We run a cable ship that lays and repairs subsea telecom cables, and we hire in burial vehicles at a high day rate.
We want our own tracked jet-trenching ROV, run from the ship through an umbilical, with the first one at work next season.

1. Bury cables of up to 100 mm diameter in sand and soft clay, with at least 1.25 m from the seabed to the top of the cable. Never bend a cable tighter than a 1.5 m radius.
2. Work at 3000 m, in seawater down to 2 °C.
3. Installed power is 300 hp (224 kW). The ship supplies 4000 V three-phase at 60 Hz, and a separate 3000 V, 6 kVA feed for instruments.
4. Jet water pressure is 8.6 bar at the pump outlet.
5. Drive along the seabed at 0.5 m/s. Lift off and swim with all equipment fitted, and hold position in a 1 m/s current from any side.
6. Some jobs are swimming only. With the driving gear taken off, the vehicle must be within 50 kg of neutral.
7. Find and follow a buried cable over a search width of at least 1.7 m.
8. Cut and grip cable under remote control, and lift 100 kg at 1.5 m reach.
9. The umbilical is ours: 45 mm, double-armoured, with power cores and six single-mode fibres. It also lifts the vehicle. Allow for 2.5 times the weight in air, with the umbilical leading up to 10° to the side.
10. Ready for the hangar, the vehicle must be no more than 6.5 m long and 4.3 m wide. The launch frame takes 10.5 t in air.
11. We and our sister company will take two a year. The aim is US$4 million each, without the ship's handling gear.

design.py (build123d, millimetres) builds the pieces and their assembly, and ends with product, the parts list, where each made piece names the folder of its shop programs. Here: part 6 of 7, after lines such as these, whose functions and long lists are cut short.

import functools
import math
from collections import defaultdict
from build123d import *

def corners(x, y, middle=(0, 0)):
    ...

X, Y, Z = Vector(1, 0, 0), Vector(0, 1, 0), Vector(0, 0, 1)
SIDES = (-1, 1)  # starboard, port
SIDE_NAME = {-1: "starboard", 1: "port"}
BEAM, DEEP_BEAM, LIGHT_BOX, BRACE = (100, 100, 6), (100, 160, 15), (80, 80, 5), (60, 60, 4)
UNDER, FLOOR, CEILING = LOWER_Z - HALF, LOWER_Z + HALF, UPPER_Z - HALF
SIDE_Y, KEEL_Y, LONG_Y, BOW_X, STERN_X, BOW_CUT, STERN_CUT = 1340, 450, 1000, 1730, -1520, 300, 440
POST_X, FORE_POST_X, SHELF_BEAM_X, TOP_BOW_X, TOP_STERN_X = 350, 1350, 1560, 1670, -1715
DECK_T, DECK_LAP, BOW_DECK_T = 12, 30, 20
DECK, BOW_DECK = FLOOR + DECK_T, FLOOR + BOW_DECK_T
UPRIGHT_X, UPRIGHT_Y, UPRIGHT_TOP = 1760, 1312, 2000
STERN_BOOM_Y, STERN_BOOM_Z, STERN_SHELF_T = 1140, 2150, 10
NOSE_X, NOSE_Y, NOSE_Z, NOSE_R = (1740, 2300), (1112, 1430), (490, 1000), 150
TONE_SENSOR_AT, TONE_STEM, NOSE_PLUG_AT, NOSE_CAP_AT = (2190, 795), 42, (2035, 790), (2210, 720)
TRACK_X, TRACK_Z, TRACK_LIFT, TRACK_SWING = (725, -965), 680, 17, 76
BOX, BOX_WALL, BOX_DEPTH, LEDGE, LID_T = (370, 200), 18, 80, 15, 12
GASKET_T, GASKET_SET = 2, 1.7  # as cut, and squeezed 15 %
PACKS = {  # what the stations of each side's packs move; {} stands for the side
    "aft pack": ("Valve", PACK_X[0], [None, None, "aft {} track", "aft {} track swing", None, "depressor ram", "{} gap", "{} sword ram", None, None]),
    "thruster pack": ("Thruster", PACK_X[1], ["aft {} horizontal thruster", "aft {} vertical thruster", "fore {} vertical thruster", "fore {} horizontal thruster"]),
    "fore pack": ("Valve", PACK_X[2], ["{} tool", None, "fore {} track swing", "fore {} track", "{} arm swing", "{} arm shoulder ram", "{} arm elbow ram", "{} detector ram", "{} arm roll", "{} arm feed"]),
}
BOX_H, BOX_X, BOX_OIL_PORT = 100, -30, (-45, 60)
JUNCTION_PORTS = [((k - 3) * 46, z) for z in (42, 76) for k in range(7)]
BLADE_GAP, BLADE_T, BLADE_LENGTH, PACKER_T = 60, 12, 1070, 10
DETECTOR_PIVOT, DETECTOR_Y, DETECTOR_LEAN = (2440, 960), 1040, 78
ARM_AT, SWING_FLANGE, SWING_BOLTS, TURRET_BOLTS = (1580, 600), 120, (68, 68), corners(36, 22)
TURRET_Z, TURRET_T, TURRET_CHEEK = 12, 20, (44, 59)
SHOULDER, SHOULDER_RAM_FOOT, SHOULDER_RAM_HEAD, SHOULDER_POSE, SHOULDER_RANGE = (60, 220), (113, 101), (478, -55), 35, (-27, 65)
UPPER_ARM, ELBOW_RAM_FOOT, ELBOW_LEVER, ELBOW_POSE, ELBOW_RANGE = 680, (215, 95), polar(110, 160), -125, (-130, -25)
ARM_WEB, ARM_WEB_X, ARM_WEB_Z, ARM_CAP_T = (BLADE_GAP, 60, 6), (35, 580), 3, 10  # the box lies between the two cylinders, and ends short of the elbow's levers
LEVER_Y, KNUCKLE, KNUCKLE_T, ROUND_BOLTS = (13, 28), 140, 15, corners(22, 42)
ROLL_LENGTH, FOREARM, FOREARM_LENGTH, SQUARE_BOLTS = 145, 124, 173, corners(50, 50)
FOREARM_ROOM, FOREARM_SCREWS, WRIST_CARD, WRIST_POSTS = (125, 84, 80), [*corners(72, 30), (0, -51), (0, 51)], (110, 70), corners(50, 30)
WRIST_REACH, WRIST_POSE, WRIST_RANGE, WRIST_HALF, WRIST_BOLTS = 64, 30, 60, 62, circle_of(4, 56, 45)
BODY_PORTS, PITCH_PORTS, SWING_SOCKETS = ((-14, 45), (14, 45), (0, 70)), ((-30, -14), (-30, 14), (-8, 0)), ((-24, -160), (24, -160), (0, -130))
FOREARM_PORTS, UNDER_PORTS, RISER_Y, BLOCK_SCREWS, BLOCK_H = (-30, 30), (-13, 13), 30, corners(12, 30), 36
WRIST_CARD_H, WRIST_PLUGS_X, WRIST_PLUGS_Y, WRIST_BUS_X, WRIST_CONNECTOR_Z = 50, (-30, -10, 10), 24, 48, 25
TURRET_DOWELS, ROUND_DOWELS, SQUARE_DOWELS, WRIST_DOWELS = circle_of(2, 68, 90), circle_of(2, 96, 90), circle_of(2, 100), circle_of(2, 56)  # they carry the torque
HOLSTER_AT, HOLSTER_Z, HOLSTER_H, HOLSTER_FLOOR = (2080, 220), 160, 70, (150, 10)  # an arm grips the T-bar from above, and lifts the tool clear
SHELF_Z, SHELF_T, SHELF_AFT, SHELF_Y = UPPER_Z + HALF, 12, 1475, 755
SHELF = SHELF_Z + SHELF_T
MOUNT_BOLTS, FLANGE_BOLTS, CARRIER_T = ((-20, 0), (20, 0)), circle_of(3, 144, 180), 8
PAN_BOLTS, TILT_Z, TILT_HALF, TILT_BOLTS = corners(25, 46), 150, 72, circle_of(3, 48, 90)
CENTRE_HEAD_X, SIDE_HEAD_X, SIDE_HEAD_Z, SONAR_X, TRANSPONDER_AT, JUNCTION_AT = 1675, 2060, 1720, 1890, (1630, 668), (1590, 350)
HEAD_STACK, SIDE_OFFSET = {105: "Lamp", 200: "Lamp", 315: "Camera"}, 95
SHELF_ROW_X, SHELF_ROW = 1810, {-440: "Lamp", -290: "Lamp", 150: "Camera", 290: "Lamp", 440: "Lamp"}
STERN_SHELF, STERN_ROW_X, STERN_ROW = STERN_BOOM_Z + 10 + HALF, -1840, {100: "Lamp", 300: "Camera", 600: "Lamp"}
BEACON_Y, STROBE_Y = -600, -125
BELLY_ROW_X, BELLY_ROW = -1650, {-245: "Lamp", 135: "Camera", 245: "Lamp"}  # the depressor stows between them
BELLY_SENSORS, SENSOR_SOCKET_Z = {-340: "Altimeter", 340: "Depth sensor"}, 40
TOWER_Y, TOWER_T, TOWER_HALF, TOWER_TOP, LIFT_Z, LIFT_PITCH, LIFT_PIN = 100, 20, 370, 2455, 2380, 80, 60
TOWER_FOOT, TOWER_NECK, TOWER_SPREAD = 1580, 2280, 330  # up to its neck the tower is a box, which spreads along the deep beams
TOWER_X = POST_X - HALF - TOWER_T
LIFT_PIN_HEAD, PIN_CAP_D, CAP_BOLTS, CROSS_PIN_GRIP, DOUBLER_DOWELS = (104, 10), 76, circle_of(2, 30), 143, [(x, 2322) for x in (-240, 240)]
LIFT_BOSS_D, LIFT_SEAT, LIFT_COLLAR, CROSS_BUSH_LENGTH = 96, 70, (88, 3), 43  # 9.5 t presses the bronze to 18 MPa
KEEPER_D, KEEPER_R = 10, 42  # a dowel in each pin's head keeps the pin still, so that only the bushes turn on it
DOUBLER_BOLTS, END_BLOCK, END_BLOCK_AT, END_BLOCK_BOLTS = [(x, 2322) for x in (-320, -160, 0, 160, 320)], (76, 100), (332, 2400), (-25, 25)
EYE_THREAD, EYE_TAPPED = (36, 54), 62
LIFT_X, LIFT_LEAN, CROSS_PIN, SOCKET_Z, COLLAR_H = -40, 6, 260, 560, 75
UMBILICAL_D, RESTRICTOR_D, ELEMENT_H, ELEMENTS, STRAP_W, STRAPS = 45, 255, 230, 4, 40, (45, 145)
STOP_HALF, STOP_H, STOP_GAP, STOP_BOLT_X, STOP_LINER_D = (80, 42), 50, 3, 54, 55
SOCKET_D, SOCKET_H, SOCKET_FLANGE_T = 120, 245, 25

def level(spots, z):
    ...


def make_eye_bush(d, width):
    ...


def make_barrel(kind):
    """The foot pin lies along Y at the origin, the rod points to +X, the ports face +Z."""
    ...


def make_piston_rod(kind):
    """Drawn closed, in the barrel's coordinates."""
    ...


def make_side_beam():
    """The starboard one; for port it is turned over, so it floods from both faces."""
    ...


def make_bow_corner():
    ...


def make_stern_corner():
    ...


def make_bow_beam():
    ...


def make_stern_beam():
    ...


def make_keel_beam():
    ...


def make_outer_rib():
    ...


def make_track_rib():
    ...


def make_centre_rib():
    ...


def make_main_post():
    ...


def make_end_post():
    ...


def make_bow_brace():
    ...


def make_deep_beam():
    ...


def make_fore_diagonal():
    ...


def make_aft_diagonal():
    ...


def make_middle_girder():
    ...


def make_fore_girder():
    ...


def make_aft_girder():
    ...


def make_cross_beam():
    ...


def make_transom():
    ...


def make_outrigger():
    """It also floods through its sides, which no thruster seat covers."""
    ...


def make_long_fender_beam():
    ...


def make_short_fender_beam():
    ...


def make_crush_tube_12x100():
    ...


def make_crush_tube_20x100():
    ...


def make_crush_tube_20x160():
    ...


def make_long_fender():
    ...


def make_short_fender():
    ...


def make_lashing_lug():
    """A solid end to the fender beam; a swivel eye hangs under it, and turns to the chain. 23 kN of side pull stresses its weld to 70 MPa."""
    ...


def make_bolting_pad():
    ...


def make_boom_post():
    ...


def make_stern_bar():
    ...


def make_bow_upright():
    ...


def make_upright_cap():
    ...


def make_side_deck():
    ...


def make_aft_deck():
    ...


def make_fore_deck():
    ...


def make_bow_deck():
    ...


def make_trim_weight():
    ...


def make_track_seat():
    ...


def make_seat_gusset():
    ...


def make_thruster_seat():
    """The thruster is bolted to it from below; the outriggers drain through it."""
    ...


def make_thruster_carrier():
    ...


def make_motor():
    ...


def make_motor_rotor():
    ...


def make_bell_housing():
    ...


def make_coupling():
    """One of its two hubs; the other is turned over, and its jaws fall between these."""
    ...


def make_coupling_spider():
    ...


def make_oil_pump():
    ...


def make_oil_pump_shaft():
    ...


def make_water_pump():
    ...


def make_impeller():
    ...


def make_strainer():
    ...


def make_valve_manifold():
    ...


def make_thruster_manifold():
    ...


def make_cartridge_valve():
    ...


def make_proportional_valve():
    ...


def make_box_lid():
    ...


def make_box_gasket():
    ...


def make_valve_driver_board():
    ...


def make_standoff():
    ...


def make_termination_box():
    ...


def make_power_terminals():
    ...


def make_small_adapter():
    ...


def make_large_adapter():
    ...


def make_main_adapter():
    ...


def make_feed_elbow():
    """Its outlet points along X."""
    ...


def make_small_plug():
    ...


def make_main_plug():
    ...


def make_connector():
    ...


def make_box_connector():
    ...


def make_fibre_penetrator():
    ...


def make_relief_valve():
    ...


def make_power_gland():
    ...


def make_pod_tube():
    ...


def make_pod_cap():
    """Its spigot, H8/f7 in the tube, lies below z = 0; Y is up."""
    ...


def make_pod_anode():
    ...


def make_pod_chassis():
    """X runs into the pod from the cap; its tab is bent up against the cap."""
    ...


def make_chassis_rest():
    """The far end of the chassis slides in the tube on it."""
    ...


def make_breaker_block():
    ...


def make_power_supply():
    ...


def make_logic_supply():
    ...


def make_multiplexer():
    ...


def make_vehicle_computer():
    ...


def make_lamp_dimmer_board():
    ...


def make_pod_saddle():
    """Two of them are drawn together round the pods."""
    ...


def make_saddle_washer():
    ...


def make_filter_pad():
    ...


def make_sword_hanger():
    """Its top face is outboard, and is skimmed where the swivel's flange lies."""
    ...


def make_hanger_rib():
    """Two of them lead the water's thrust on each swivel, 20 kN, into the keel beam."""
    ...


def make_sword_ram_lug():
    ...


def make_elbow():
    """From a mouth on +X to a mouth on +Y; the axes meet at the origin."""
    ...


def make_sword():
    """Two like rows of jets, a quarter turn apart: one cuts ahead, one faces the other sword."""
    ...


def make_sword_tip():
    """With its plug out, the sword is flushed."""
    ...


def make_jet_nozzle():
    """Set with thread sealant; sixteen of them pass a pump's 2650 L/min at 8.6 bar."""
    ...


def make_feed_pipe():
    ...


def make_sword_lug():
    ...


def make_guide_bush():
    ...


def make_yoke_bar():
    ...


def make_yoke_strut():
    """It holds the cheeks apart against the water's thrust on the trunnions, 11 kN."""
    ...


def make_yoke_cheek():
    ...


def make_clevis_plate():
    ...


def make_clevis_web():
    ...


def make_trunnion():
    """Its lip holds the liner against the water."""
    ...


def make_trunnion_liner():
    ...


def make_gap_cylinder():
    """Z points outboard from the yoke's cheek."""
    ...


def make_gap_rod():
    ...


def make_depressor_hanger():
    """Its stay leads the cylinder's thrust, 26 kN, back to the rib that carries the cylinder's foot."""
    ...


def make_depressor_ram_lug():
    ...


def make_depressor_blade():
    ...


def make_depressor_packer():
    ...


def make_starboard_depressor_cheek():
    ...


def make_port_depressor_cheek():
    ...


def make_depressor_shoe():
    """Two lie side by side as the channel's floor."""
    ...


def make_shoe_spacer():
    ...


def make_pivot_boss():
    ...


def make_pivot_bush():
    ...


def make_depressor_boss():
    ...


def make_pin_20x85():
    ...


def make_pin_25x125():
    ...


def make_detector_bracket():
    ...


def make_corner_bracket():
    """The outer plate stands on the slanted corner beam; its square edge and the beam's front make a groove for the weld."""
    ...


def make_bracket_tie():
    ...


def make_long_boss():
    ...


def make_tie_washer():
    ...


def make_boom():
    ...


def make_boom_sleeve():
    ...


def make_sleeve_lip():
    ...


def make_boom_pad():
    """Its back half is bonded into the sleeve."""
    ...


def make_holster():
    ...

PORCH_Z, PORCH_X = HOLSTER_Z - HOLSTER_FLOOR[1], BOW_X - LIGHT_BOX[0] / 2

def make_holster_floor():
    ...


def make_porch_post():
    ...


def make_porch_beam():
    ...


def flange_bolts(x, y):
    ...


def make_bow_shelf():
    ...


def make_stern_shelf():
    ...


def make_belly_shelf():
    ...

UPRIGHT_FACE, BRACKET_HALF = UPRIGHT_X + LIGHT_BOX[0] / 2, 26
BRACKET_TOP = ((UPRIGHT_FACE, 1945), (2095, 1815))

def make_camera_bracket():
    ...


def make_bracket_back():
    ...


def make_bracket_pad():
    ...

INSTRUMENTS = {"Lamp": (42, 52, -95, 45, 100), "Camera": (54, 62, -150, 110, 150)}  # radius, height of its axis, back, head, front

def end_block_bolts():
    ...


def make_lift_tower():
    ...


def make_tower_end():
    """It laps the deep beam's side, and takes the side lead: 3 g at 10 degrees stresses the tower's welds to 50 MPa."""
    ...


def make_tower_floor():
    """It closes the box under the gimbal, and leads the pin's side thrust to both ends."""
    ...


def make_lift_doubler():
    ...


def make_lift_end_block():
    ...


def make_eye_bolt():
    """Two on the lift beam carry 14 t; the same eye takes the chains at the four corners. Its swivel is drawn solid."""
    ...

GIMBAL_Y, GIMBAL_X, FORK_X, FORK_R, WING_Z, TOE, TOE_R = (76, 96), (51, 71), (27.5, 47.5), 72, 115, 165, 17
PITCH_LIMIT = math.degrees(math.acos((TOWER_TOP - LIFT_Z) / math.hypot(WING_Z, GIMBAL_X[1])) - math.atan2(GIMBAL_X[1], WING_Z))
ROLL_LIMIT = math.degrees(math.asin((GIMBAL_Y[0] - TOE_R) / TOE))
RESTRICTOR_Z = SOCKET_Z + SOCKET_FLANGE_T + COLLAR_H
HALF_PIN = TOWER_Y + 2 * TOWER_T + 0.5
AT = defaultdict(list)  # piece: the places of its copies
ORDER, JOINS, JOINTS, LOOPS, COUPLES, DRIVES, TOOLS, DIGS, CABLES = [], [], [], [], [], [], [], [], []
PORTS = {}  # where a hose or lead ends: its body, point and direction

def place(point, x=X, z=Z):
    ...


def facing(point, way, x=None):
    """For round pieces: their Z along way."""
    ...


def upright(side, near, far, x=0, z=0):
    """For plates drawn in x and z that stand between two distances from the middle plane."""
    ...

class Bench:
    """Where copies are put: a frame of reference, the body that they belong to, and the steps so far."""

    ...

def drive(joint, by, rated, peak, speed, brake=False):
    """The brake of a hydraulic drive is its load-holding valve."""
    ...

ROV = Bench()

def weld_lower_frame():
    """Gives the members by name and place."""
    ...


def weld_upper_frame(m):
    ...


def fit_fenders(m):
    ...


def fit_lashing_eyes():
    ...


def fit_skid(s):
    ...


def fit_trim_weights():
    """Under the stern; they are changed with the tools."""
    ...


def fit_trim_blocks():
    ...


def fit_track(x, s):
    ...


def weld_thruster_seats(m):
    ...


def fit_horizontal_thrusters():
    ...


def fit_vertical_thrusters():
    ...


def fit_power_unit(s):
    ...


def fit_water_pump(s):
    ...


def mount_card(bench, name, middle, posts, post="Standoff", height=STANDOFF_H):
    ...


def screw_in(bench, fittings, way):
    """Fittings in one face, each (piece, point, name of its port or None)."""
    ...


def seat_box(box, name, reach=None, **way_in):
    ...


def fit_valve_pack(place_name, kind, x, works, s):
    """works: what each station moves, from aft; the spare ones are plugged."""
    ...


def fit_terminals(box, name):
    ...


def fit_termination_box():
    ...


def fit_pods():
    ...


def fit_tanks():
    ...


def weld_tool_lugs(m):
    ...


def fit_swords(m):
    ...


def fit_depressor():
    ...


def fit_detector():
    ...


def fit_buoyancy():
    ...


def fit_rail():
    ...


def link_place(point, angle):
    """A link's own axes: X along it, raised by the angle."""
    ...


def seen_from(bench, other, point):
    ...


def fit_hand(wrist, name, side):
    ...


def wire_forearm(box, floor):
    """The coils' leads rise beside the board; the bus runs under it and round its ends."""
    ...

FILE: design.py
def fit_forearm(elbow, name, side):
    start = KNUCKLE + KNUCKLE_T
    forearm = elbow.hinge(name + " forearm roll", (start + ROLL_LENGTH, 0, 0), X, (-135, 135))
    box = forearm.on(at=Pos(start + ROLL_LENGTH + FOREARM_LENGTH / 2, 0, 0))
    half, end, floor = FOREARM / 2, FOREARM_LENGTH / 2, FOREARM / 2 - FOREARM_ROOM[2]
    body = box.put("Forearm")
    for e in SIDES:
        box.dowels(8, 24, [(e * (end + 12), y, z) for y, z in SQUARE_DOWELS], X * e, [body])
    box.put("Wrist valve", Pos(0, 0, floor), Z, 100)
    box.screws(5, 45, level(BLOCK_SCREWS, floor + BLOCK_H), Z)
    mount_card(box, "Wrist board", (0, 0, floor), WRIST_POSTS, "Long standoff", WRIST_CARD_H)
    wire_forearm(box, floor)
    box.put("Forearm gasket", Pos(0, 0, half), Z, 10)
    box.put("Forearm cover", Pos(0, 0, half + GASKET_SET), Z, 10)
    box.screws(5, 16, level(FOREARM_SCREWS, half + GASKET_SET + 5), Z)
    box.put("Bleed screw", Pos(0, 0, half + GASKET_SET + 5), Z, 10)
    for s, which in ((side, "feed"), (-side, "pitch station")):
        oil = [("Small adapter", (x, s * half, -40), f"{name} {which} {line}") for line, x in zip("AB", FOREARM_PORTS)]
        screw_in(box, [*oil, ("Box connector", (0, s * half, WRIST_CONNECTOR_Z), f"{name} {which} C")], Y * s)
    stations = zip(FOREARM_PORTS, ("wrist motor", "jaw"))
    screw_in(box, [("Small adapter", (x, y * side, -half), f"{name} {which} station {line}") for x, which in stations for line, y in zip("AB", UNDER_PORTS)], -Z)

    unit = elbow.on(at=place((start, 0, 0), Z, X))
    roller = [unit.add("Roll actuator"), unit.on(forearm.body).add("Roll shaft")]
    unit.step(roller, -Z, 30)
    box.bolts(8, 30, [(-end - 15, y, z) for y, z in SQUARE_BOLTS], -X)
    unit.ports(name + " roll", [(72, y * side, z) for y, z in BODY_PORTS], X)
    drive(forearm.body, roller, 480, 550, 45, True)

    pitch = box.on(at=Pos(end + WRIST_REACH, 0, 0))
    wrist = pitch.hinge(name + " wrist pitch", (0, 0, 0), -Y, (-WRIST_RANGE - WRIST_POSE, WRIST_RANGE - WRIST_POSE), after={name + " elbow": 20, "detector": DETECTOR_LEAN}).on(at=link_place((0, 0), WRIST_POSE))
    pitcher = [pitch.add("Wrist actuator"), wrist.add("Wrist shaft")]
    pitch.step(pitcher, X, 30)
    pitch.screws(8, 30, [(15 - WRIST_REACH, y, z) for y, z in SQUARE_BOLTS], X)
    pitch.ports(name + " pitch", [(x, y * side, 66) for x, y in PITCH_PORTS], Z)
    drive(wrist.body, pitcher, 480, 550, 45, True)
    hand = wrist.aside()
    cheeks = fit_hand(hand, name, side)
    wrist.fit(hand, name + " hand", X, 100)
    for s, cheek in zip(SIDES, cheeks):
        wrist.dowels(8, 24, [(x, s * (WRIST_HALF + 10), z) for x, z in WRIST_DOWELS], Y * s, [cheek])
        wrist.bolts(8, 20, [(x, s * (WRIST_HALF + 10), z) for x, z in WRIST_BOLTS], Y * s)

    knuckle = elbow.aside()
    plate_ = knuckle.put("Knuckle plate", place((KNUCKLE, 0, 0), Z, X))
    levers = [knuckle.put("Elbow lever", upright(s, *LEVER_Y), -X, 30, weld=[plate_]) for s in SIDES]
    for s, lever in zip(SIDES, levers):
        knuckle.put("Arm bush", facing((0, s * LEVER_Y[1], 0), Y * s), Y * s, 20, press=[lever])
    elbow.fit(knuckle, name + " knuckle", -X, 30)
    unit.dowels(8, 28, level(ROUND_DOWELS, -KNUCKLE_T), -Z, [plate_])
    unit.bolts(8, 30, level(ROUND_BOLTS, -KNUCKLE_T), -Z)

def fit_arm(s):
    name = f"{SIDE_NAME[s]} arm"
    base = ROV.on(at=Pos(ARM_AT[0], s * ARM_AT[1], BOW_DECK))
    turret = base.hinge(name + " swing", (0, 0, 0), Z, (-60, 60))  # outboard, the controller keeps it off the detector's bracket and the camera
    swinger = [base.add("Swing actuator"), turret.add("Swing shaft")]
    base.step(swinger, -Z, 200)
    base.bolts(12, 40, level(corners(*SWING_BOLTS), 0), Z)
    base.ports(name + " swing", [(-88, y * s, z - BOW_DECK_T) for y, z in SWING_SOCKETS], -X)
    drive(turret.body, swinger, 1100, 1300, 30, True)
    fork = turret.aside()
    foot = fork.put("Turret base", Pos(0, 0, TURRET_Z))
    for e in SIDES:
        fork.bossed("Turret cheek", e, *TURRET_CHEEK, "Turret boss", [SHOULDER_RAM_FOOT], Z, 30, [foot])
    turret.fit(fork, name + " turret", Z, 50)
    turret.dowels(12, 35, level(TURRET_DOWELS, TURRET_Z + TURRET_T), Z, [foot])
    turret.bolts(12, 40, level(TURRET_BOLTS, TURRET_Z + TURRET_T), Z)

    span = lambda limits, pose: [limit - pose for limit in limits]
    upper = turret.hinge(name + " shoulder", (SHOULDER[0], 0, SHOULDER[1]), -Y, span(SHOULDER_RANGE, SHOULDER_POSE)).on(at=link_place(SHOULDER, SHOULDER_POSE)).aside()
    web = upper.put("Upper arm web", Pos(ARM_WEB_X[0], 0, ARM_WEB_Z))
    caps = [upper.put("Upper arm cap", place((x, 0, ARM_WEB_Z), Y, X * e), X * e, 30, weld=[web]) for e, x in zip(SIDES, ARM_WEB_X)]
    sides = [upper.bossed("Upper arm plate", e, BLADE_GAP / 2, BLADE_GAP / 2 + BLADE_T, "Short boss", [ELBOW_RAM_FOOT, SHOULDER_RAM_HEAD], Y * e, 30, [web, *caps]) for e in SIDES]
    for e, side in zip(SIDES, sides):
        upper.put("Arm bush", facing((0, e * (BLADE_GAP / 2 + BLADE_T), 0), Y * e), Y * e, 20, press=[side])
    elbow = upper.hinge(name + " elbow", (UPPER_ARM, 0, 0), -Y, span(ELBOW_RANGE, ELBOW_POSE), after={"detector": DETECTOR_LEAN}).on(at=link_place((UPPER_ARM, 0), ELBOW_POSE)).aside()
    fit_forearm(elbow, name, s)
    upper.fit(elbow, name + " forearm", X, 220)
    upper.pin(25, 85, (UPPER_ARM, 0, 0), Y * s)

    foot, head = Vector(ELBOW_RAM_FOOT[0], 0, ELBOW_RAM_FOOT[1]), seen_from(upper, elbow, ELBOW_LEVER)
    drive(elbow.body, upper.ram("Arm", name + " elbow ram", foot, head, elbow, 1, Z, 80), 1150, 1390, 30, True)  # the least over its range, and with the forearm level
    upper.on(elbow.body).pin(20, 57, head, Y * s)
    upper.pin(20, 85, foot, Y * s)
    foot, head = Vector(SHOULDER_RAM_FOOT[0], 0, SHOULDER_RAM_FOOT[1]), Vector(SHOULDER_RAM_HEAD[0], 0, SHOULDER_RAM_HEAD[1])
    lifter = Bench(turret.origin, turret.body, upper.steps).ram("Arm", name + " shoulder ram", foot, seen_from(turret, upper, SHOULDER_RAM_HEAD), upper, -1, (0.3, 0, -1), 60)
    drive(upper.body, lifter, 2200, 3100, 30, True)  # the least over its range, and at full reach
    upper.pin(20, 85, head, Y * s)
    turret.fit(upper, name, X, 500)
    turret.pin(25, 119, (SHOULDER[0], 0, SHOULDER[1]), Y * s, 110)
    turret.pin(20, 119, foot, Y * s, 110)


def weld_holsters(m):
    for s in SIDES:
        x, y = HOLSTER_AT[0], s * HOLSTER_AT[1]
        post = ROV.put("Porch post", place((BOW_X, y, PORCH_Z), Z, Y * s), -Z, 30, weld=[m["bow"]])
        beam = ROV.put("Porch beam", Pos(PORCH_X, y, PORCH_Z - LIGHT_BOX[1] / 2), -Z, 30, weld=[post])
        m["floor", s] = ROV.put("Holster floor", Pos(x, y, PORCH_Z), Z, 30, weld=[beam])
        ROV.put("Holster", place((x, y, HOLSTER_Z), Z, X), Z, 30, weld=[m["floor", s]])


def stow_tools(m):
    for s, tool in zip(SIDES, ("Cable cutter", "Cable gripper")):
        holster = ROV.on(at=Pos(HOLSTER_AT[0], s * HOLSTER_AT[1], HOLSTER_Z))
        holster.put(tool, Location(), path=[(0, 0, HOLSTER_H + 5), (700, 0, 0)], rests=[m["floor", s]])
        holster.ports(f"{SIDE_NAME[s]} tool", [(-50, y * s, 168) for y in (-46, 46)], Z)


def weld_shelves(m):
    ROV.put("Bow shelf", Pos(0, 0, SHELF_Z), Z, 30, weld=[m["cross", SHELF_BEAM_X]])
    ROV.put("Stern shelf", Pos(0, 0, STERN_SHELF), Z, 30, weld=[m["stern bar"]])
    ROV.put("Belly shelf", Pos(0, 0, UNDER - STERN_SHELF_T), -Z, 30, weld=[m["stern"]])
    (x0, z0), (x1, z1) = BRACKET_TOP
    slope = Vector(x1 - x0, 0, z1 - z0).normalized()
    for s in SIDES:
        bracket = ROV.on(at=Pos(0, s * UPRIGHT_Y, 0))
        plates = [bracket.put("Camera bracket", upright(e, BRACKET_HALF, BRACKET_HALF + 6), X, 30, weld=[m["upright", s]]) for e in SIDES]
        bracket.put("Bracket back", place(Vector(x0, 0, z0) - slope.cross(Y) * 12 + slope * 3, slope, slope.cross(Y)), slope.cross(Y), 30, weld=plates)
        bracket.put("Bracket pad", Pos(SIDE_HEAD_X, 0, SIDE_HEAD_Z), -Z, 30, weld=plates)


def weld_tower(m):
    ends = [ROV.put("Tower end", place((e * TOWER_X, 0, 0), Y * e, X * e), X * -e, 30, weld=[m["deep", e]]) for e in SIDES]
    sides = [ROV.put("Lift tower", upright(s, TOWER_Y, TOWER_Y + TOWER_T), Z, 720, weld=ends) for s in SIDES]
    ROV.put("Tower floor", Pos(0, 0, TOWER_NECK - TOWER_T), Z, 220, weld=ends + sides)


def fit_instrument(bench, kind, name, at, through, lead=-X):
    """A lamp or camera, bolted through a plate; its plug is straight or angled."""
    mount = bench.on(at=at)
    mount.step([mount.add(kind), mount.add(kind + " head")], Z, 20)
    mount.bolts(8, 20 if through < 12 else 25, level(MOUNT_BOLTS, -through), -Z)
    mount.port(name, Vector(INSTRUMENTS[kind][2] - 15, 0, INSTRUMENTS[kind][1]) + lead * 10, lead)


def fit_pan_tilt(name, at, through, carriers, pans):
    """Each carrier: its side, its piece, and the instruments on it; a stack of them stands over the head."""
    base = ROV.on(at=at).aside()
    pan = base.hinge(name + " pan", (0, 0, 60), Z, pans)
    tilt = pan.hinge(name + " tilt", (0, 0, TILT_Z), Y, (-45, 45))
    unit = [base.add("Pan base"), pan.add("Pan head"), tilt.add("Tilt shaft")]
    base.step(unit)
    for s, part, stack in carriers:
        carrier, face = tilt.aside(), s * (TILT_HALF + CARRIER_T)
        carrier.put(part, upright(s, TILT_HALF, TILT_HALF + CARRIER_T, 0, TILT_Z))
        for k, (offset, kind) in enumerate(stack.items()):
            y, away = (s * TILT_HALF, -s) if len(stack) > 1 else (face, s)
            fit_instrument(carrier, kind, f"{name} {kind.lower()}" + f" {k + 1}" * (len(stack) > 1), place((0, y, TILT_Z + offset), X, Y * away), CARRIER_T)
        tilt.fit(carrier, f"{name} {SIDE_NAME[s]} carrier", Y * s, 140)
        tilt.screws(6, 20, [(x, face, TILT_Z + z) for x, z in TILT_BOLTS], Y * s)
    ROV.fit(base, name, base.way(Z), 40)
    ROV.on(at=at).bolts(8, 25, level(PAN_BOLTS, -through), -Z)
    base.port(name, (-82, 0, 32), -X)
    drive(pan.body, unit[:2], 40, 60, 30, True)
    drive(tilt.body, unit[1:], 40, 60, 30, True)


def stand_up(parts, x, y, z, travel=30):
    ROV.step([ROV.add(part, Pos(x, y, z)) for part in parts], Z, travel)
    ROV.bolts(8, 20, level(flange_bolts(x, y), z + 10), Z)


def fit_instruments():
    fit_pan_tilt("centre head", place((CENTRE_HEAD_X, 0, SHELF), Y), SHELF_T, [(1, "Tall carrier", HEAD_STACK)], (-180, 0))
    for s in SIDES:
        name = SIDE_NAME[s]
        box = ROV.on(at=place((JUNCTION_AT[0], s * JUNCTION_AT[1], SHELF), -Y)).aside()
        box.put("Junction box")
        fit_terminals(box, "Terminal rail")
        screw_in(box, [("Box connector", (x * s, BOX[1] / 2, z), f"{name} junction {k + 1}") for k, (x, z) in enumerate(JUNCTION_PORTS)], Y)
        screw_in(box, [("Small adapter", (s * BOX[0] / 2, *BOX_OIL_PORT), f"{name} junction oil")], X * s)
        screw_in(box, [("Small plug", (-s * BOX[0] / 2, *BOX_OIL_PORT), None)], X * -s)
        seat_box(box, name + " junction box", come=Z, travel=100)
        stand_up(["Transponder", "Transducer"], TRANSPONDER_AT[0], s * TRANSPONDER_AT[1], SHELF)
        ROV.port(name + " transponder", (TRANSPONDER_AT[0] + 82, s * TRANSPONDER_AT[1], SHELF + 60), X)
        ROV.port(name + " tone sensor", (TONE_SENSOR_AT[0], s * (NOSE_Y[1] - TONE_STEM), TONE_SENSOR_AT[1]), Y * -s)
        carriers = [(e, "Short carrier", {SIDE_OFFSET: "Camera" if e == s else "Lamp"}) for e in SIDES]
        fit_pan_tilt(name + " head", place((SIDE_HEAD_X, s * UPRIGHT_Y, SIDE_HEAD_Z), X, -Z), 10, carriers, (-90, 90))
    rows = (
        ("bow", SHELF_ROW, SHELF_ROW_X, SHELF_Z, X, -Z, SHELF_T),
        ("stern", STERN_ROW, STERN_ROW_X, STERN_SHELF + STERN_SHELF_T, -X, Z, STERN_SHELF_T),
        ("belly", BELLY_ROW, BELLY_ROW_X, UNDER - STERN_SHELF_T, X, -Z, STERN_SHELF_T),
    )
    for name, row, x, z, look, away, through in rows:
        for k, (y, kind) in enumerate(row.items()):
            fit_instrument(ROV, kind, f"{name} {kind.lower()} {k + 1}", place((x, y, z), look, away), through, -X if name == "belly" else Z)
    for y, name in BELLY_SENSORS.items():
        mount = ROV.on(at=place((BELLY_ROW_X, y, UNDER - STERN_SHELF_T), -X, -Z))
        mount.put(name, Location(), Z, 20)
        mount.bolts(8, 20, level(MOUNT_BOLTS, -STERN_SHELF_T), -Z)
        mount.port(name.lower(), (60, 0, SENSOR_SOCKET_Z), X)
    stand_up(["Sonar", "Sonar head"], SONAR_X, 0, SHELF, 150)
    ROV.port("sonar", (SONAR_X, 0, SHELF - 135), -Z)
    stand_up(["Radio beacon"], STERN_ROW_X, BEACON_Y, STERN_SHELF + STERN_SHELF_T)
    stand_up(["Strobe"], STERN_ROW_X, STROBE_Y, STERN_SHELF + STERN_SHELF_T)


def fit_lift_beam():
    face, (x, z) = TOWER_Y + 2 * TOWER_T, END_BLOCK_AT
    ROV.step([ROV.add("Lift end block", place((e * x, -TOWER_Y, z), Y)) for e in SIDES], Z, 100)
    for s in SIDES:
        doubler = ROV.put("Lift doubler", upright(s, TOWER_Y + TOWER_T, face), Y * s, 30)
        ROV.dowels(12, 35, [(a, s * face, b) for a, b in DOUBLER_DOWELS], Y * s, [doubler])
        ROV.bolts(12, 40, [(a, s * face, b) for a, b in DOUBLER_BOLTS], Y * s)
        ROV.bolts(20, 70, [(a, s * face, b) for a, b in end_block_bolts()], Y * s)
    ROV.step([ROV.add("Eye bolt", Pos(e * x, 0, z + END_BLOCK[1] / 2)) for e in SIDES], Z, EYE_THREAD[1] + 2)


def fit_lift_boss(bench, boss, bush, half, plates):
    """A boss along Z through two plates, with its bushes and its grease nipple."""
    copy = bench.put(boss, Pos(0, 0, -half), Z, 2 * half + 10, weld=plates)
    for s in SIDES:
        bench.put(bush, facing(Z * (s * half), Z * s), Z * s, half, press=[copy])
    bench.put("Grease nipple", facing(X * (LIFT_BOSS_D / 2), X), X, 10)


def fit_lift_pin(bench, name, grip):
    """From +Z, with its keeper."""
    copy = bench.put(name, Location(), Z, grip + 2)
    bench.dowels(KEEPER_D, 28, [(KEEPER_R, 0, LIFT_PIN_HEAD[1])], Z, [copy])


def fit_restrictor_stop(bench, tail):
    liner = bench.put("Stop liner", Location(), Z, STOP_H + 40, clamp=[tail])
    for s in SIDES:
        bench.put("Restrictor stop", Rot(0, 0, 90 - 90 * s), Y * s, 40, clamp=[liner])
    back, spots = STOP_HALF[1], [(s * STOP_BOLT_X, STOP_H / 2) for s in SIDES]
    bench.washered(12, 110, [(x, back, z) for x, z in spots], Y)
    bench.step([bench.add("Saddle washer", facing((x, -back, z), -Y)) for x, z in spots], -Y, 30)
    bench.nuts(12, [(x, -back - 3, z) for x, z in spots], -Y)


def fit_termination():
    """The umbilical's pull keeps it upright."""
    base = ROV.on(at=Pos(LIFT_X, 0, LIFT_Z))
    gimbal = base.hinge("lift pitch", (0, 0, 0), Y, [round(e * PITCH_LIMIT - LIFT_LEAN, 1) for e in SIDES], holds_by="load").on(at=Rot(0, LIFT_LEAN, 0)).aside()
    across = lambda e, near, far: place((near * e if e > 0 else -far, 0, 0), Y, X)
    lugs = [gimbal.add("Gimbal lug", across(e, *GIMBAL_X)) for e in SIDES]
    gimbal.step(lugs)
    cheeks = [gimbal.put("Gimbal cheek", upright(s, *GIMBAL_Y), Y * s, 30, weld=lugs) for s in SIDES]
    fit_lift_boss(gimbal.on(at=facing((0, 0, 0), Y)), "Gimbal boss", "Lift bush", GIMBAL_Y[1], cheeks)
    head = gimbal.hinge("lift roll", (0, 0, CROSS_PIN), X, [round(e * (ROLL_LIMIT - 0.05), 1) for e in SIDES], holds_by="load").aside()
    socket = head.put("Umbilical socket", Pos(0, 0, SOCKET_Z))
    forks = [head.put("Socket fork", across(e, *FORK_X), -Z, 30, weld=[socket]) for e in SIDES]
    fit_lift_boss(head.on(at=facing((0, 0, CROSS_PIN), X, -Y)), "Fork boss", "Cross bush", FORK_X[1], forks)
    head.put("Restrictor collar", Pos(0, 0, SOCKET_Z + SOCKET_FLANGE_T), Z, SOCKET_H)
    tail = head.put("Umbilical", Location(), Z, SOCKET_H + 20)
    head.step([head.add("Socket resin", Pos(0, 0, SOCKET_Z), glue=[socket, tail])], in_place="poured")
    for k in range(ELEMENTS):
        z = RESTRICTOR_Z + k * ELEMENT_H
        head.put("Restrictor element" if k else "Restrictor root", Pos(0, 0, z), Z, 1000)
        head.step([head.add("Restrictor strap", Pos(0, 0, z + at)) for at in STRAPS], in_place="wound")  # stretched over it
    fit_restrictor_stop(head.on(at=Pos(0, 0, z + ELEMENT_H)), tail)
    head.port("umbilical", (0, 0, SOCKET_Z), -Z)
    gimbal.fit(head, "termination head", Z, 280)
    cross = gimbal.on(at=facing((CROSS_PIN_GRIP / 2, 0, CROSS_PIN), X, -Z))
    fit_lift_pin(cross, "Cross pin", CROSS_PIN_GRIP)
    cross.put("Pin cap", Pos(0, 0, -CROSS_PIN_GRIP - 6), -Z, 10)
    cross.bolts(10, 25, level(CAP_BOLTS, -CROSS_PIN_GRIP - 6), -Z)
    base.fit(gimbal, "termination", Z, 220)
    for s, half in zip(SIDES, ("Bored lift pin", "Tapped lift pin")):
        fit_lift_pin(base.on(at=facing((0, s * HALF_PIN, 0), Y * s, -Z)), half, HALF_PIN)
    base.bolts(16, 180, [(0, -HALF_PIN - LIFT_PIN_HEAD[1], 0)], -Y)


# ---------------------------------------------------------------- hoses and leads

HOSE, LEAD, WHITE_HOSE = "black rubber", "#2a3b52 rubber", "#e6e8e6 rubber"
LOOMS = {  # the diameter and finish of each strand; the third is the sensor's lead, the fourth a case drain
    "suction": [(76, HOSE)],  # 63 bore: 1.5 m/s
    "feed": [(50, HOSE)],  # 38 bore: 4.1 m/s
    "main": [(30, HOSE)],  # 19 bore, for the 60 L/min of an aft or fore pack
    "drain": [(18, HOSE)],
    "cores": [(40, "#55595c rubber")],
    "power": [(26, "#d8651a rubber")],
    "trunk": [(18, LEAD)],
    "fibres": [(18, "#d8b81a rubber")],
    "lead": [(11, LEAD)],
    "pale lead": [(14, "#aab4ba rubber")],
    "thruster": [(26, HOSE)] * 2,
    "track": [(20, WHITE_HOSE)] * 2 + [(7, HOSE)],
    "track arch": [(20, WHITE_HOSE)] * 2 + [(7, HOSE), (13, HOSE)],
    "ram": [(13, HOSE)] * 2 + [(7, LEAD)],
    "oil": [(13, HOSE)],
    "pair": [(13, HOSE)] * 2,
    "wrist": [(9, HOSE)] * 2 + [(7, LEAD)],
    "wrist pair": [(9, HOSE)] * 2,
}

# From, to, loom, and the points at which it is tied; after a body's name they move with that body.
# A line crosses a joint from a tie at the joint's axis, or in a free bight that is longer than its widest span:
# points in square brackets are no ties, and only give the bight's shape as it hangs.
LINES = [
    # Oil
    ("{} aft pack P fore", "{} thruster pack P aft", "main", []),
    ("{} aft pack T fore", "{} thruster pack T aft", "main", []),
    ("{} thruster pack P fore", "{} fore pack P aft", "main", []),
    ("{} thruster pack T fore", "{} fore pack T aft", "main", []),
    ("{} reservoir suction", "{} power unit suction", "suction", [(330, -290, 1160)]),
    ("{} power unit C", "{} water pump A", "feed", [(240, -740, 1480), (360, -750, 1520), (460, -760, 1470)]),
    ("{} water pump B", "{} reservoir B", "feed", [(800, -850, 1650), (1040, -690, 1660), (940, -390, 1650)]),
    ("{} power unit B", "{} thruster pack P", "feed", [(150, -820, 1540), (90, -970, 1580), (20, -1070, 1460), (0, -980, 1190)]),
    ("{} thruster pack T", "{} reservoir C", "feed", [(460, -670, 1540), (690, -560, 1660), (790, -360, 1640)]),
    ("{} power unit A", "{} reservoir D", "drain", [(470, -570, 1500), (680, -480, 1540)]),
    ("starboard reservoir E", "port reservoir E", "drain", [(910, 0, 1540)]),
    ("fore {} compensator B", "{} power unit oil", "drain", [(-1160, -650, 1500)]),
    ("outer {} compensator B", "{} aft pack spare 5", "oil", [(-1170, -820, 1490), (-760, -1280, 1390)]),
    ("aft starboard compensator B", "port junction 14", "oil", [(-1290, -630, 1490), (-570, -640, 1430), (160, -610, 1370), (500, -480, 1360), (660, -260, 1470), (1400, 30, 1590), (1690, 200, 1580), (1830, 220, 1620), (1980, 220, 1720), (1830, 210, 1790)]),
    ("starboard junction oil", "port junction oil", "oil", []),
    # Case drains
    ("fore {} horizontal thruster C", "{} filter A", "drain", [(1150, -960, 1130), (1050, -900, 1230)]),
    ("fore {} track inlet D", "{} filter B", "oil", [(670, -1330, 1550)]),
    ("aft {} track inlet D", "{} filter C", "oil", [(-770, -1280, 1090), (-140, -1250, 1190), (440, -1260, 1410), (510, -1300, 1550)]),
    ("aft {} horizontal thruster C", "{} filter D", "drain", [(-840, -950, 1100), (-440, -990, 1130), (-190, -1150, 1250), (400, -1250, 1530), (460, -1330, 1540)]),
    ("aft {} vertical thruster C", "{} filter E", "drain", [(-340, -1130, 1520), (310, -1130, 1480), (460, -1200, 1580)]),
    ("fore {} vertical thruster C", "{} filter F", "drain", [(520, -1190, 1610)]),
    ("{} water pump drain", "{} filter G", "drain", []),
    ("{} filter H", "{} reservoir A", "main", [(560, -1280, 1580), (690, -980, 1540), (910, -650, 1620)]),
    # Thrusters and tracks
    ("aft {} vertical thruster station", "aft {} vertical thruster", "thruster", [(-130, -1400, 1150), (-430, -1160, 1520)]),
    ("fore {} vertical thruster station", "fore {} vertical thruster", "thruster", [(130, -1400, 1150), (430, -1160, 1520)]),
    ("aft {} horizontal thruster station", "aft {} horizontal thruster", "thruster", [(-410, -1420, 1020)]),
    ("fore {} horizontal thruster station", "fore {} horizontal thruster", "thruster", [(280, -1420, 1020), (700, -1310, 1000)]),
    ("aft {} track station", "aft {} track inlet", "track", []),
    ("fore {} track station", "fore {} track inlet", "track", []),
    ("aft {} track outlet", "aft {} track", "track arch", [(-960, -1490, 1220), [(-820, -1730, 1140), (-830, -1920, 940)]]),
    ("fore {} track outlet", "fore {} track", "track arch", [(880, -1430, 1190), [(880, -1720, 1130), (830, -1890, 950)]]),
    ("aft {} track swing station", "aft {} track swing", "ram", [(-750, -1320, 1120), (-840, -1210, 1100), (-830, -830, 980)]),
    ("fore {} track swing station", "fore {} track swing", "ram", [(780, -1280, 1120), (930, -1030, 1000)]),
    # Tools
    ("{} sword ram station", "{} sword ram", "ram", [(-420, -1300, 1120), (-300, -960, 1090), (230, -620, 1060), (480, -480, 1210)]),
    ("{} gap station", "{} gap", "ram", [(-510, -1340, 1070), (-240, -1010, 1090), (170, -820, 870), (400, -790, 790), (550, -710, 920), [(440, -560, 740), (540, -460, 820), (650, -450, 820)]]),
    ("depressor ram station", "depressor ram", "ram", [(-570, -1320, 1230), (-590, -1020, 1240), (-610, -830, 990), (-500, -320, 1020), (-390, -160, 710)]),
    ("{} detector ram station", "{} detector ram", "ram", [(770, -1320, 1080), (1070, -1210, 1040), (1530, -1190, 1020), (1700, -1050, 1200), (1820, -1050, 1220)]),
    # each tool has a coil of 1.6 m to work on
    ("{} tool station", "{} tool", "pair", [(510, -1330, 1160), (620, -1230, 1230), (800, -1060, 1240), (980, -960, 1080), (1180, -580, 1040), (1420, -520, 1000), (1540, -380, 1020), (1730, -340, 1050), (1850, -390, 850), [(1790, -440, 540), (1900, -450, 390), (2020, -430, 540), (1900, -400, 690), (1770, -410, 510), (1820, -320, 380), (1900, -240, 400)]]),
    # Arms: the looms hang down the swing axis from the shelf's beam
    ("{} arm swing station", "{} arm swing", "ram", [(730, -1390, 1090), (1010, -1030, 1050), (1150, -890, 780)]),
    ("{} arm shoulder ram station", "{} arm shoulder ram", "ram", [(830, -1300, 1150), (910, -1100, 1130), (1100, -900, 1110), (1570, -620, 1480), "{} arm swing", (1570, -670, 1240), (1680, -740, 1080), "{} arm shoulder ram barrel", (1780, -680, 1020)]),
    ("{} arm elbow ram station", "{} arm elbow ram", "ram", [(700, -1300, 1210), (850, -1100, 1500), (1150, -870, 1470), (1500, -700, 1590), (1550, -620, 1550), "{} arm swing", (1520, -680, 1310), (1660, -710, 1200), "{} arm shoulder", (1770, -690, 1310), (1740, -750, 1430), "{} arm elbow ram barrel", (1720, -660, 1510)]),
    ("{} arm roll station", "{} arm roll", "pair", [(800, -1310, 1090), (920, -1180, 1060), (1090, -1050, 1020), (1140, -910, 1090), (1350, -870, 1380), (1450, -620, 1490), (1600, -590, 1490), "{} arm swing", (1600, -790, 1340), (1660, -730, 1190), "{} arm shoulder", (1880, -670, 1400), (2210, -680, 1590), "{} arm elbow", (2340, -620, 1450)]),
    ("{} arm feed station", "{} arm feed", "pair", [(880, -1320, 1150), (920, -980, 1090), (1150, -900, 1380), (1490, -560, 1490), (1570, -570, 1460), "{} arm swing", (1540, -740, 1300), (1640, -770, 1190), "{} arm shoulder", (1890, -730, 1410), (2180, -740, 1590), "{} arm elbow", (2270, -720, 1520), [(2230, -830, 1400), (2170, -860, 1250)]]),
    ("{} fore pack lead fore", "{} arm feed C", "lead", [(1030, -940, 1290), (1530, -550, 1510), "{} arm swing", (1550, -780, 1300), (1630, -800, 1210), "{} arm shoulder", (1910, -750, 1370), (2210, -760, 1590), "{} arm elbow", (2280, -740, 1520), [(2320, -850, 1400), (2250, -860, 1240)]]),
    ("{} arm feed C", "{} arm roll C", "lead", ["{} arm forearm roll", [(2280, -790, 1230), (2370, -730, 1300), (2360, -630, 1350)]]),
    ("{} arm pitch station", "{} arm pitch", "wrist", ["{} arm forearm roll", (2300, -490, 1150)]),
    ("{} arm wrist motor station", "{} arm wrist motor", "wrist pair", ["{} arm forearm roll", (2070, -640, 1200), (2200, -700, 1050), "{} arm wrist pitch", (2330, -690, 1040)]),
    ("{} arm jaw station", "{} arm jaw", "wrist pair", ["{} arm forearm roll", (2060, -550, 1150), (2200, -500, 1050), "{} arm wrist pitch", (2140, -520, 910)]),
    ("{} arm pitch station C", "{} arm wrist motor C", "lead", ["{} arm forearm roll", (2220, -450, 1160), (2200, -470, 1040), "{} arm wrist pitch", (2360, -470, 1010)]),
    # Power
    ("umbilical", "termination port 2", "cores", ["lift roll", (10, 30, 2850), [(10, 260, 2730), (10, 300, 2640)], "lift pitch", (-30, 240, 2420), "frame", (-40, 240, 2370), (-200, 300, 1800), (-220, 390, 1210)]),
    ("termination {} 1", "{} power unit power", "power", [(-420, -390, 1150), (-630, -620, 1380)]),
    ("termination starboard 3", "transformer A", "power", [(770, -200, 1470)]),
    ("transformer B", "power pod fore 1", "power", [(880, 50, 1570), (550, -270, 1140), (-230, -120, 1000)]),
    ("termination starboard 2", "control pod fore 1", "fibres", [(-150, -240, 1070), (-400, 20, 1040)]),
    ("termination oil", "aft port compensator B", "drain", [(-330, 350, 1070), (-910, 590, 1390)]),
    ("power pod fore 2", "control pod fore 4", "trunk", [(-500, 0, 1170)]),
    ("power pod aft 2", "starboard aft pack lead aft", "trunk", [(-1530, -280, 1240), (-1280, -550, 1430), (-1090, -800, 1410), (-930, -1060, 1170)]),
    ("power pod aft 4", "port aft pack lead aft", "trunk", [(-1550, 200, 1200), (-1320, 360, 1020), (-1050, 420, 1050), (-1160, 640, 1015), (-1170, 840, 1010)]),
    ("{} aft pack lead fore", "{} thruster pack lead aft", "trunk", []),
    ("{} thruster pack lead fore", "{} fore pack lead aft", "trunk", []),
    ("power pod fore 4", "starboard junction 1", "trunk", [(-190, -410, 1020), (390, -530, 1020), (860, -560, 1080), (1510, -530, 1520), (1790, -560, 1610), (1870, -540, 1730)]),
    ("power pod fore 3", "port junction 1", "trunk", [(-400, -40, 1070), (-210, 130, 1010), (420, 390, 1010), (720, 400, 1060), (940, 375, 1170), (1390, 380, 1490), (1830, 540, 1630), (1840, 510, 1730)]),
    ("control pod fore 3", "starboard junction 8", "trunk", [(-240, 80, 1500), (360, 50, 1510), (750, -260, 1650), (1300, -360, 1580), (1550, -440, 1540), (1820, -560, 1690)]),
    ("control pod fore 2", "port junction 8", "trunk", [(-100, 540, 1200), (310, 620, 1250), (940, 520, 1240), (1470, 520, 1570), (1840, 500, 1650), (1900, 520, 1740), (1870, 500, 1800)]),
    ("control pod fore 5", "starboard power unit control", "lead", [(-340, -270, 1040), (-90, -680, 1320)]),
    ("control pod fore 7", "port power unit control", "lead", [(-120, 540, 1270)]),
    ("control pod fore 9", "starboard water pump control", "lead", [(-380, 0, 1100), (-10, -330, 1040), (180, -450, 1040), (520, -660, 1390)]),
    ("control pod fore 8", "port water pump control", "lead", []),
    ("{} water pump control", "{} reservoir F", "lead", [(610, -730, 1390), (860, -350, 1510)]),
    # Instruments
    ("{} junction 9", "{} transponder", "lead", [(1790, -510, 1830)]),
    ("{} junction 2", "{} head", "lead", [(1900, -800, 1800)]),
    ("{} junction 10", "{} head camera", "lead", [(1910, -510, 1720), (1780, -840, 1710), (1820, -1070, 1710), [(1880, -1200, 1550), (1850, -1430, 1400)]]),
    ("{} junction 3", "{} head lamp", "lead", [(1920, -490, 1740), (1770, -820, 1700), (1820, -1100, 1670), [(1810, -1180, 1470), (1880, -1180, 1350)]]),
    ("{} junction 11", "{} tone sensor", "lead", [(1730, -720, 1650), (1720, -1170, 1460), (1730, -1300, 980)]),
    ("starboard junction 4", "bow lamp 1", "lead", [(1970, -370, 1660)]),
    ("starboard junction 5", "bow lamp 2", "lead", [(1940, -350, 1720), (1770, -340, 1590)]),
    ("port junction 4", "bow lamp 5", "lead", [(1810, 420, 1770), (1880, 480, 1740), (1780, 520, 1620), (1720, 490, 1590)]),
    ("port junction 5", "bow lamp 4", "lead", [(1950, 360, 1720), (1780, 360, 1600)]),
    ("port junction 6", "bow camera 3", "lead", [(1960, 240, 1690), (1710, 200, 1530)]),
    ("port junction 7", "sonar", "lead", [(1980, 200, 1710), (1950, 100, 1550)]),
    ("starboard junction 7", "centre head", "lead", [(1840, -190, 1790), (1800, -120, 1820), (1690, -120, 1770)]),
    ("starboard junction 14", "centre head lamp 1", "pale lead", [(1800, -310, 1820), [(1720, -450, 1950), (1680, -330, 2050)]]),
    ("starboard junction 13", "centre head lamp 2", "pale lead", [(1810, -320, 1860), [(1680, -500, 1990), (1660, -350, 2120)]]),
    ("starboard junction 12", "centre head camera 3", "pale lead", [(1820, -370, 1840), [(1680, -600, 2080), (1670, -380, 2220)]]),
    ("starboard junction 6", "coil 1", "lead", [(1890, -290, 1760), (1930, -340, 1700), (1810, -400, 1600), (1790, -960, 1290), (1900, -1120, 1250), (2160, -1130, 1110), (2350, -1130, 990), (2440, -1140, 960), "detector", (2490, -1130, 1100), (2610, -1110, 1400), (2650, -850, 1580)]),
    ("port junction 12", "coil 3", "lead", [(1880, 400, 1740), (1920, 490, 1680), (1800, 580, 1560), (1790, 970, 1280), (1900, 1120, 1250), (2160, 1130, 1110), (2350, 1130, 990), (2440, 1140, 960), "detector", (2490, 1130, 1100), (2610, 1110, 1400), (2650, 850, 1580)]),
    ("port junction 13", "coil 2", "lead", [(1920, 400, 1720), (1920, 490, 1660), (1760, 730, 1420), (1800, 1030, 1270), (1840, 1100, 1250), (1900, 1120, 1220), (2220, 1140, 1050), (2350, 1150, 980), (2440, 1160, 960), "detector", (2500, 1150, 1100), (2630, 1120, 1400), (2650, 600, 1610), (2670, 70, 1650)]),
    ("power pod aft 1", "stern lamp 1", "lead", [(-1570, -110, 1450), (-1770, -70, 1600), (-1860, -20, 1990), (-1970, 0, 2200), (-1800, 20, 2370)]),
    ("power pod aft 3", "stern lamp 3", "lead", [(-1480, -140, 1210), (-1490, -90, 1220), (-1460, 220, 1320), (-1650, 450, 1520), (-1780, 490, 1630), (-1850, 490, 1970), (-1970, 500, 2200), (-1800, 520, 2370)]),
    ("control pod aft 3", "stern camera 2", "lead", [(-1970, 420, 2200), (-1780, 400, 2400)]),
    ("power pod aft 6", "belly lamp 1", "lead", [(-1810, -235, 910)]),
    ("power pod aft 5", "belly lamp 3", "lead", [(-1620, 30, 1020), (-1810, 220, 910)]),
    ("control pod aft 6", "belly camera 2", "lead", [(-1710, 130, 960), (-1870, 135, 870)]),
    ("control pod aft 8", "altimeter", "lead", []),
    ("control pod aft 8", "depth sensor", "lead", []),
    ("control pod aft 4", "fore port compensator A", "lead", [(-1380, 500, 1480)]),
    ("control pod aft 5", "aft port compensator A", "lead", [(-1400, 460, 1450)]),
    ("control pod aft 2", "fore starboard compensator A", "lead", [(-1450, -250, 1320)]),
    ("control pod aft 7", "aft starboard compensator A", "lead", [(-1460, -150, 1250)]),
    ("control pod aft 1", "outer port compensator A", "lead", [(-1440, 480, 1410)]),
    ("control pod fore 6", "outer starboard compensator A", "lead", [(-700, -70, 1300), (-1100, -260, 1300)]),
]


def lay(start, end, loom, way, side):
    """The strands of a loom, side by side from port to port."""
    strands, body, ties = LOOMS[loom], "frame", []
    named = lambda text: text.format(SIDE_NAME[side])
    ends = [[PORTS[named(port) + f" {line}" * (len(strands) > 1)] for port in (start, end)] for line, _ in zip("ABCD", strands)]
    for entry in way:
        if isinstance(entry, str):
            body = named(entry)
        else:
            ties += [(body, Vector(x, -side * y, z)) for x, y, z in (entry if isinstance(entry, list) else [entry])]
    line = [Vector(ends[0][0][1]), *[at for _, at in ties], Vector(ends[0][1][1])]
    across, spread = Vector(ends[-1][0][1]) - line[0], []
    for before, after in zip(line, line[2:]):
        along = (after - before).normalized()
        across = across if len(strands) == 1 else (across - along * across.dot(along)).normalized()
        spread.append(across * (strands[0][0] + 2))
    for k, ((d, finish), (first, last)) in enumerate(zip(strands, ends)):
        between = [[body, [round(v, 1) for v in at + step * (k - (len(strands) - 1) / 2)]] for (body, at), step in zip(ties, spread)]
        CABLES.append({"d": d, "finish": finish, "through": [list(first), *between, [*last[:2], [-v for v in last[2]]]]})


def assemble():
    members = weld_lower_frame()
    weld_upper_frame(members)
    for weld_on in (weld_thruster_seats, weld_tool_lugs, weld_holsters, weld_shelves, weld_tower, fit_fenders):
        weld_on(members)
    fit_lift_beam()
    fit_termination_box()
    fit_trim_weights()
    fit_pods()
    for s in SIDES:
        for name, entry in PACKS.items():
            fit_valve_pack(name, *entry, s)
    for s in SIDES:
        fit_power_unit(s)
        fit_water_pump(s)
    fit_depressor()
    fit_swords(members)
    fit_tanks()
    for s in SIDES:
        fit_skid(s)
    fit_trim_blocks()
    fit_horizontal_thrusters()
    fit_lashing_eyes()
    for s in SIDES:
        fit_arm(s)
    stow_tools(members)
    fit_instruments()
    fit_buoyancy()
    fit_termination()
    fit_vertical_thrusters()
    fit_rail()
    fit_detector()
    for s in SIDES:
        for x in TRACK_X:
            fit_track(x, s)
    for start, end, loom, way in LINES:
        for side in SIDES if "{}" in start + end else SIDES[:1]:
            lay(start, end, loom, way, side)


if __name__ == "__main__":
    assemble()
    assembly = Compound(children=[
        *[at * make_side_beam() for at in AT["Side beam"]],  # Side beam
        *[at * make_bow_corner() for at in AT["Bow corner"]],  # Bow corner
        *[at * make_bow_beam() for at in AT["Bow beam"]],  # Bow beam
        *[at * make_stern_corner() for at in AT["Stern corner"]],  # Stern corner
        *[at * make_stern_beam() for at in AT["Stern beam"]],  # Stern beam
        *[at * make_crush_tube_12x100() for at in AT["Crush tube 12x100"]],  # Crush tube 12x100
        *[at * make_keel_beam() for at in AT["Keel beam"]],  # Keel beam
        *[at * make_track_rib() for at in AT["Track rib"]],  # Track rib
        *[at * make_outer_rib() for at in AT["Outer rib"]],  # Outer rib
        *[at * make_centre_rib() for at in AT["Centre rib"]],  # Centre rib
        *[at * make_main_post() for at in AT["Main post"]],  # Main post
        *[at * make_end_post() for at in AT["End post"]],  # End post
        *[at * make_bow_brace() for at in AT["Bow brace"]],  # Bow brace
        *[at * make_track_seat() for at in AT["Track seat"]],  # Track seat
        *[at * make_seat_gusset() for at in AT["Seat gusset"]],  # Seat gusset
        *[at * make_side_deck() for at in AT["Side deck"]],  # Side deck
        *[at * make_bolting_pad() for at in AT["Bolting pad"]],  # Bolting pad
        *[at * make_filter_pad() for at in AT["Filter pad"]],  # Filter pad
        *[at * make_aft_deck() for at in AT["Aft deck"]],  # Aft deck
        *[at * make_fore_deck() for at in AT["Fore deck"]],  # Fore deck
        *[at * make_bow_deck() for at in AT["Bow deck"]],  # Bow deck
        *[at * make_deep_beam() for at in AT["Deep beam"]],  # Deep beam
        *[at * make_crush_tube_20x160() for at in AT["Crush tube 20x160"]],  # Crush tube 20x160
        *[at * make_middle_girder() for at in AT["Middle girder"]],  # Middle girder
        *[at * make_aft_diagonal() for at in AT["Aft diagonal"]],  # Aft diagonal
        *[at * make_fore_diagonal() for at in AT["Fore diagonal"]],  # Fore diagonal
        *[at * make_aft_girder() for at in AT["Aft girder"]],  # Aft girder
        *[at * make_crush_tube_20x100() for at in AT["Crush tube 20x100"]],  # Crush tube 20x100
        *[at * make_outrigger() for at in AT["Outrigger"]],  # Outrigger
        *[at * make_fore_girder() for at in AT["Fore girder"]],  # Fore girder
        *[at * make_long_fender_beam() for at in AT["Long fender beam"]],  # Long fender beam
        *[at * make_short_fender_beam() for at in AT["Short fender beam"]],  # Short fender beam
        *[at * make_lashing_lug() for at in AT["Lashing lug"]],  # Lashing lug
        *[at * make_bow_upright() for at in AT["Bow upright"]],  # Bow upright
        *[at * make_upright_cap() for at in AT["Upright cap"]],  # Upright cap
        *[at * make_cross_beam() for at in AT["Cross beam"]],  # Cross beam
        *[at * make_transom() for at in AT["Transom"]],  # Transom
        *[at * make_boom_post() for at in AT["Boom post"]],  # Boom post
        *[at * make_boom() for at in AT["Boom"]],  # Boom
        *[at * make_boom_sleeve() for at in AT["Boom sleeve"]],  # Boom sleeve
        *[at * make_sleeve_lip() for at in AT["Sleeve lip"]],  # Sleeve lip
        *[at * make_stern_bar() for at in AT["Stern bar"]],  # Stern bar
        *[at * make_thruster_seat() for at in AT["Thruster seat"]],  # Thruster seat
        *[at * make_thruster_carrier() for at in AT["Thruster carrier"]],  # Thruster carrier
        *[at * make_sword_hanger() for at in AT["Sword hanger"]],  # Sword hanger
        *[at * make_hanger_rib() for at in AT["Hanger rib"]],  # Hanger rib
        *[at * make_sword_ram_lug() for at in AT["Sword ram lug"]],  # Sword ram lug
        *[at * make_depressor_hanger() for at in AT["Depressor hanger"]],  # Depressor hanger
        *[at * make_depressor_ram_lug() for at in AT["Depressor ram lug"]],  # Depressor ram lug
        *[at * make_depressor_boss() for at in AT["Depressor boss"]],  # Depressor boss
        *[at * make_detector_bracket() for at in AT["Detector bracket"]],  # Detector bracket

        *[at * make_corner_bracket() for at in AT["Corner bracket"]],  # Corner bracket
        *[at * make_long_boss() for at in AT["Long boss"]],  # Long boss
        *[at * make_bracket_tie() for at in AT["Bracket tie"]],  # Bracket tie
        *[at * make_porch_post() for at in AT["Porch post"]],  # Porch post
        *[at * make_porch_beam() for at in AT["Porch beam"]],  # Porch beam
        *[at * make_holster_floor() for at in AT["Holster floor"]],  # Holster floor
        *[at * make_holster() for at in AT["Holster"]],  # Holster
        *[at * make_bow_shelf() for at in AT["Bow shelf"]],  # Bow shelf
        *[at * make_stern_shelf() for at in AT["Stern shelf"]],  # Stern shelf
        *[at * make_belly_shelf() for at in AT["Belly shelf"]],  # Belly shelf
        *[at * make_camera_bracket() for at in AT["Camera bracket"]],  # Camera bracket
        *[at * make_bracket_back() for at in AT["Bracket back"]],  # Bracket back
        *[at * make_bracket_pad() for at in AT["Bracket pad"]],  # Bracket pad
        *[at * make_lift_tower() for at in AT["Lift tower"]],  # Lift tower
        *[at * make_tower_end() for at in AT["Tower end"]],  # Tower end
        *[at * make_tower_floor() for at in AT["Tower floor"]],  # Tower floor
        *[at * make_long_fender() for at in AT["Long fender"]],  # Long fender
        *[at * make_short_fender() for at in AT["Short fender"]],  # Short fender
        *[at * make_boom_pad() for at in AT["Boom pad"]],  # Boom pad
        *[at * make_lift_end_block() for at in AT["Lift end block"]],  # Lift end block
        *[at * make_lift_doubler() for at in AT["Lift doubler"]],  # Lift doubler
        *[at * make_eye_bolt() for at in AT["Eye bolt"]],  # Eye bolt
        *[at * make_termination_box() for at in AT["Termination box"]],  # Termination box
        *[at * make_power_terminals() for at in AT["Power terminals"]],  # Power terminals
        *[at * make_box_gasket() for at in AT["Box gasket"]],  # Box gasket
        *[at * make_box_lid() for at in AT["Box lid"]],  # Box lid
        *[at * make_power_gland() for at in AT["Power gland"]],  # Power gland
        *[at * make_trim_weight() for at in AT["Trim weight"]],  # Trim weight
        *[at * make_tie_washer() for at in AT["Tie washer"]],  # Tie washer
        *[at * make_pod_saddle() for at in AT["Pod saddle"]],  # Pod saddle
        *[at * make_pod_tube() for at in AT["Pod tube"]],  # Pod tube
        *[at * make_pod_cap() for at in AT["Pod cap"]],  # Pod cap
        *[at * make_connector() for at in AT["Connector"]],  # Connector
        *[at * make_relief_valve() for at in AT["Relief valve"]],  # Relief valve
        *[at * make_pod_anode() for at in AT["Pod anode"]],  # Pod anode
        *[at * make_pod_chassis() for at in AT["Pod chassis"]],  # Pod chassis
        *[at * make_power_supply() for at in AT["Power supply"]],  # Power supply
        *[at * make_breaker_block() for at in AT["Breaker block"]],  # Breaker block
        *[at * make_chassis_rest() for at in AT["Chassis rest"]],  # Chassis rest
        *[at * make_standoff() for at in AT["Standoff"]],  # Standoff
        *[at * make_lamp_dimmer_board() for at in AT["Lamp dimmer board"]],  # Lamp dimmer board
        *[at * make_multiplexer() for at in AT["Multiplexer"]],  # Multiplexer
        *[at * make_logic_supply() for at in AT["Logic supply"]],  # Logic supply
        *[at * make_vehicle_computer() for at in AT["Vehicle computer"]],  # Vehicle computer
        *[at * make_fibre_penetrator() for at in AT["Fibre penetrator"]],  # Fibre penetrator
        *[at * make_saddle_washer() for at in AT["Saddle washer"]],  # Saddle washer
        *[at * make_valve_manifold() for at in AT["Valve manifold"]],  # Valve manifold
        *[at * make_cartridge_valve() for at in AT["Cartridge valve"]],  # Cartridge valve
        *[at * make_valve_driver_board() for at in AT["Valve driver board"]],  # Valve driver board
        *[at * make_small_plug() for at in AT["Small plug"]],  # Small plug
        *[at * make_small_adapter() for at in AT["Small adapter"]],  # Small adapter
        *[at * make_box_connector() for at in AT["Box connector"]],  # Box connector
        *[at * make_main_plug() for at in AT["Main plug"]],  # Main plug
        *[at * make_main_adapter() for at in AT["Main adapter"]],  # Main adapter
        *[at * make_thruster_manifold() for at in AT["Thruster manifold"]],  # Thruster manifold
        *[at * make_proportional_valve() for at in AT["Proportional valve"]],  # Proportional valve
        *[at * make_large_adapter() for at in AT["Large adapter"]],  # Large adapter
        *[at * make_feed_elbow() for at in AT["Feed elbow"]],  # Feed elbow
        *[at * make_motor() for at in AT["Motor"]],  # Motor
        *[at * make_motor_rotor() for at in AT["Motor rotor"]],  # Motor rotor
        *[at * make_coupling() for at in AT["Coupling"]],  # Coupling
        *[at * make_coupling_spider() for at in AT["Coupling spider"]],  # Coupling spider
        *[at * make_bell_housing() for at in AT["Bell housing"]],  # Bell housing
        *[at * make_oil_pump() for at in AT["Oil pump"]],  # Oil pump
        *[at * make_oil_pump_shaft() for at in AT["Oil pump shaft"]],  # Oil pump shaft
        *[at * make_water_pump() for at in AT["Water pump"]],  # Water pump
        *[at * make_impeller() for at in AT["Impeller"]],  # Impeller
        *[at * make_strainer() for at in AT["Strainer"]],  # Strainer
        *[at * make_pivot_boss() for at in AT["Pivot boss"]],  # Pivot boss
        *[at * make_depressor_blade() for at in AT["Depressor blade"]],  # Depressor blade
        *[at * make_depressor_packer() for at in AT["Depressor packer"]],  # Depressor packer
        *[at * make_starboard_depressor_cheek() for at in AT["Starboard depressor cheek"]],  # Starboard depressor cheek
        *[at * make_port_depressor_cheek() for at in AT["Port depressor cheek"]],  # Port depressor cheek
        *[at * make_pivot_bush() for at in AT["Pivot bush"]],  # Pivot bush
        *[at * make_depressor_shoe() for at in AT["Depressor shoe"]],  # Depressor shoe
        *[at * make_shoe_spacer() for at in AT["Shoe spacer"]],  # Shoe spacer
        *[at * make_barrel("Depressor") for at in AT["Depressor cylinder"]],  # Depressor cylinder
        *[at * make_piston_rod("Depressor") for at in AT["Depressor piston rod"]],  # Depressor piston rod
        *[at * make_eye_bush(20, 24) for at in AT["Eye bush 20x24"]],  # Eye bush 20x24
        *[at * make_pin_20x85() for at in AT["Pin 20x85"]],  # Pin 20x85
        *[at * make_pin_25x125() for at in AT["Pin 25x125"]],  # Pin 25x125
        *[at * make_yoke_bar() for at in AT["Yoke bar"]],  # Yoke bar
        *[at * make_yoke_strut() for at in AT["Yoke strut"]],  # Yoke strut
        *[at * make_sword() for at in AT["Sword"]],  # Sword
        *[at * make_elbow() for at in AT["Elbow"]],  # Elbow
        *[at * make_feed_pipe() for at in AT["Feed pipe"]],  # Feed pipe
        *[at * make_sword_tip() for at in AT["Sword tip"]],  # Sword tip
        *[at * make_sword_lug() for at in AT["Sword lug"]],  # Sword lug
        *[at * make_guide_bush() for at in AT["Guide bush"]],  # Guide bush
        *[at * make_jet_nozzle() for at in AT["Jet nozzle"]],  # Jet nozzle
        *[at * make_yoke_cheek() for at in AT["Yoke cheek"]],  # Yoke cheek
        *[at * make_trunnion() for at in AT["Trunnion"]],  # Trunnion
        *[at * make_clevis_web() for at in AT["Clevis web"]],  # Clevis web
        *[at * make_clevis_plate() for at in AT["Clevis plate"]],  # Clevis plate
        *[at * make_trunnion_liner() for at in AT["Trunnion liner"]],  # Trunnion liner
        *[at * make_gap_cylinder() for at in AT["Gap cylinder"]],  # Gap cylinder
        *[at * make_gap_rod() for at in AT["Gap rod"]],  # Gap rod
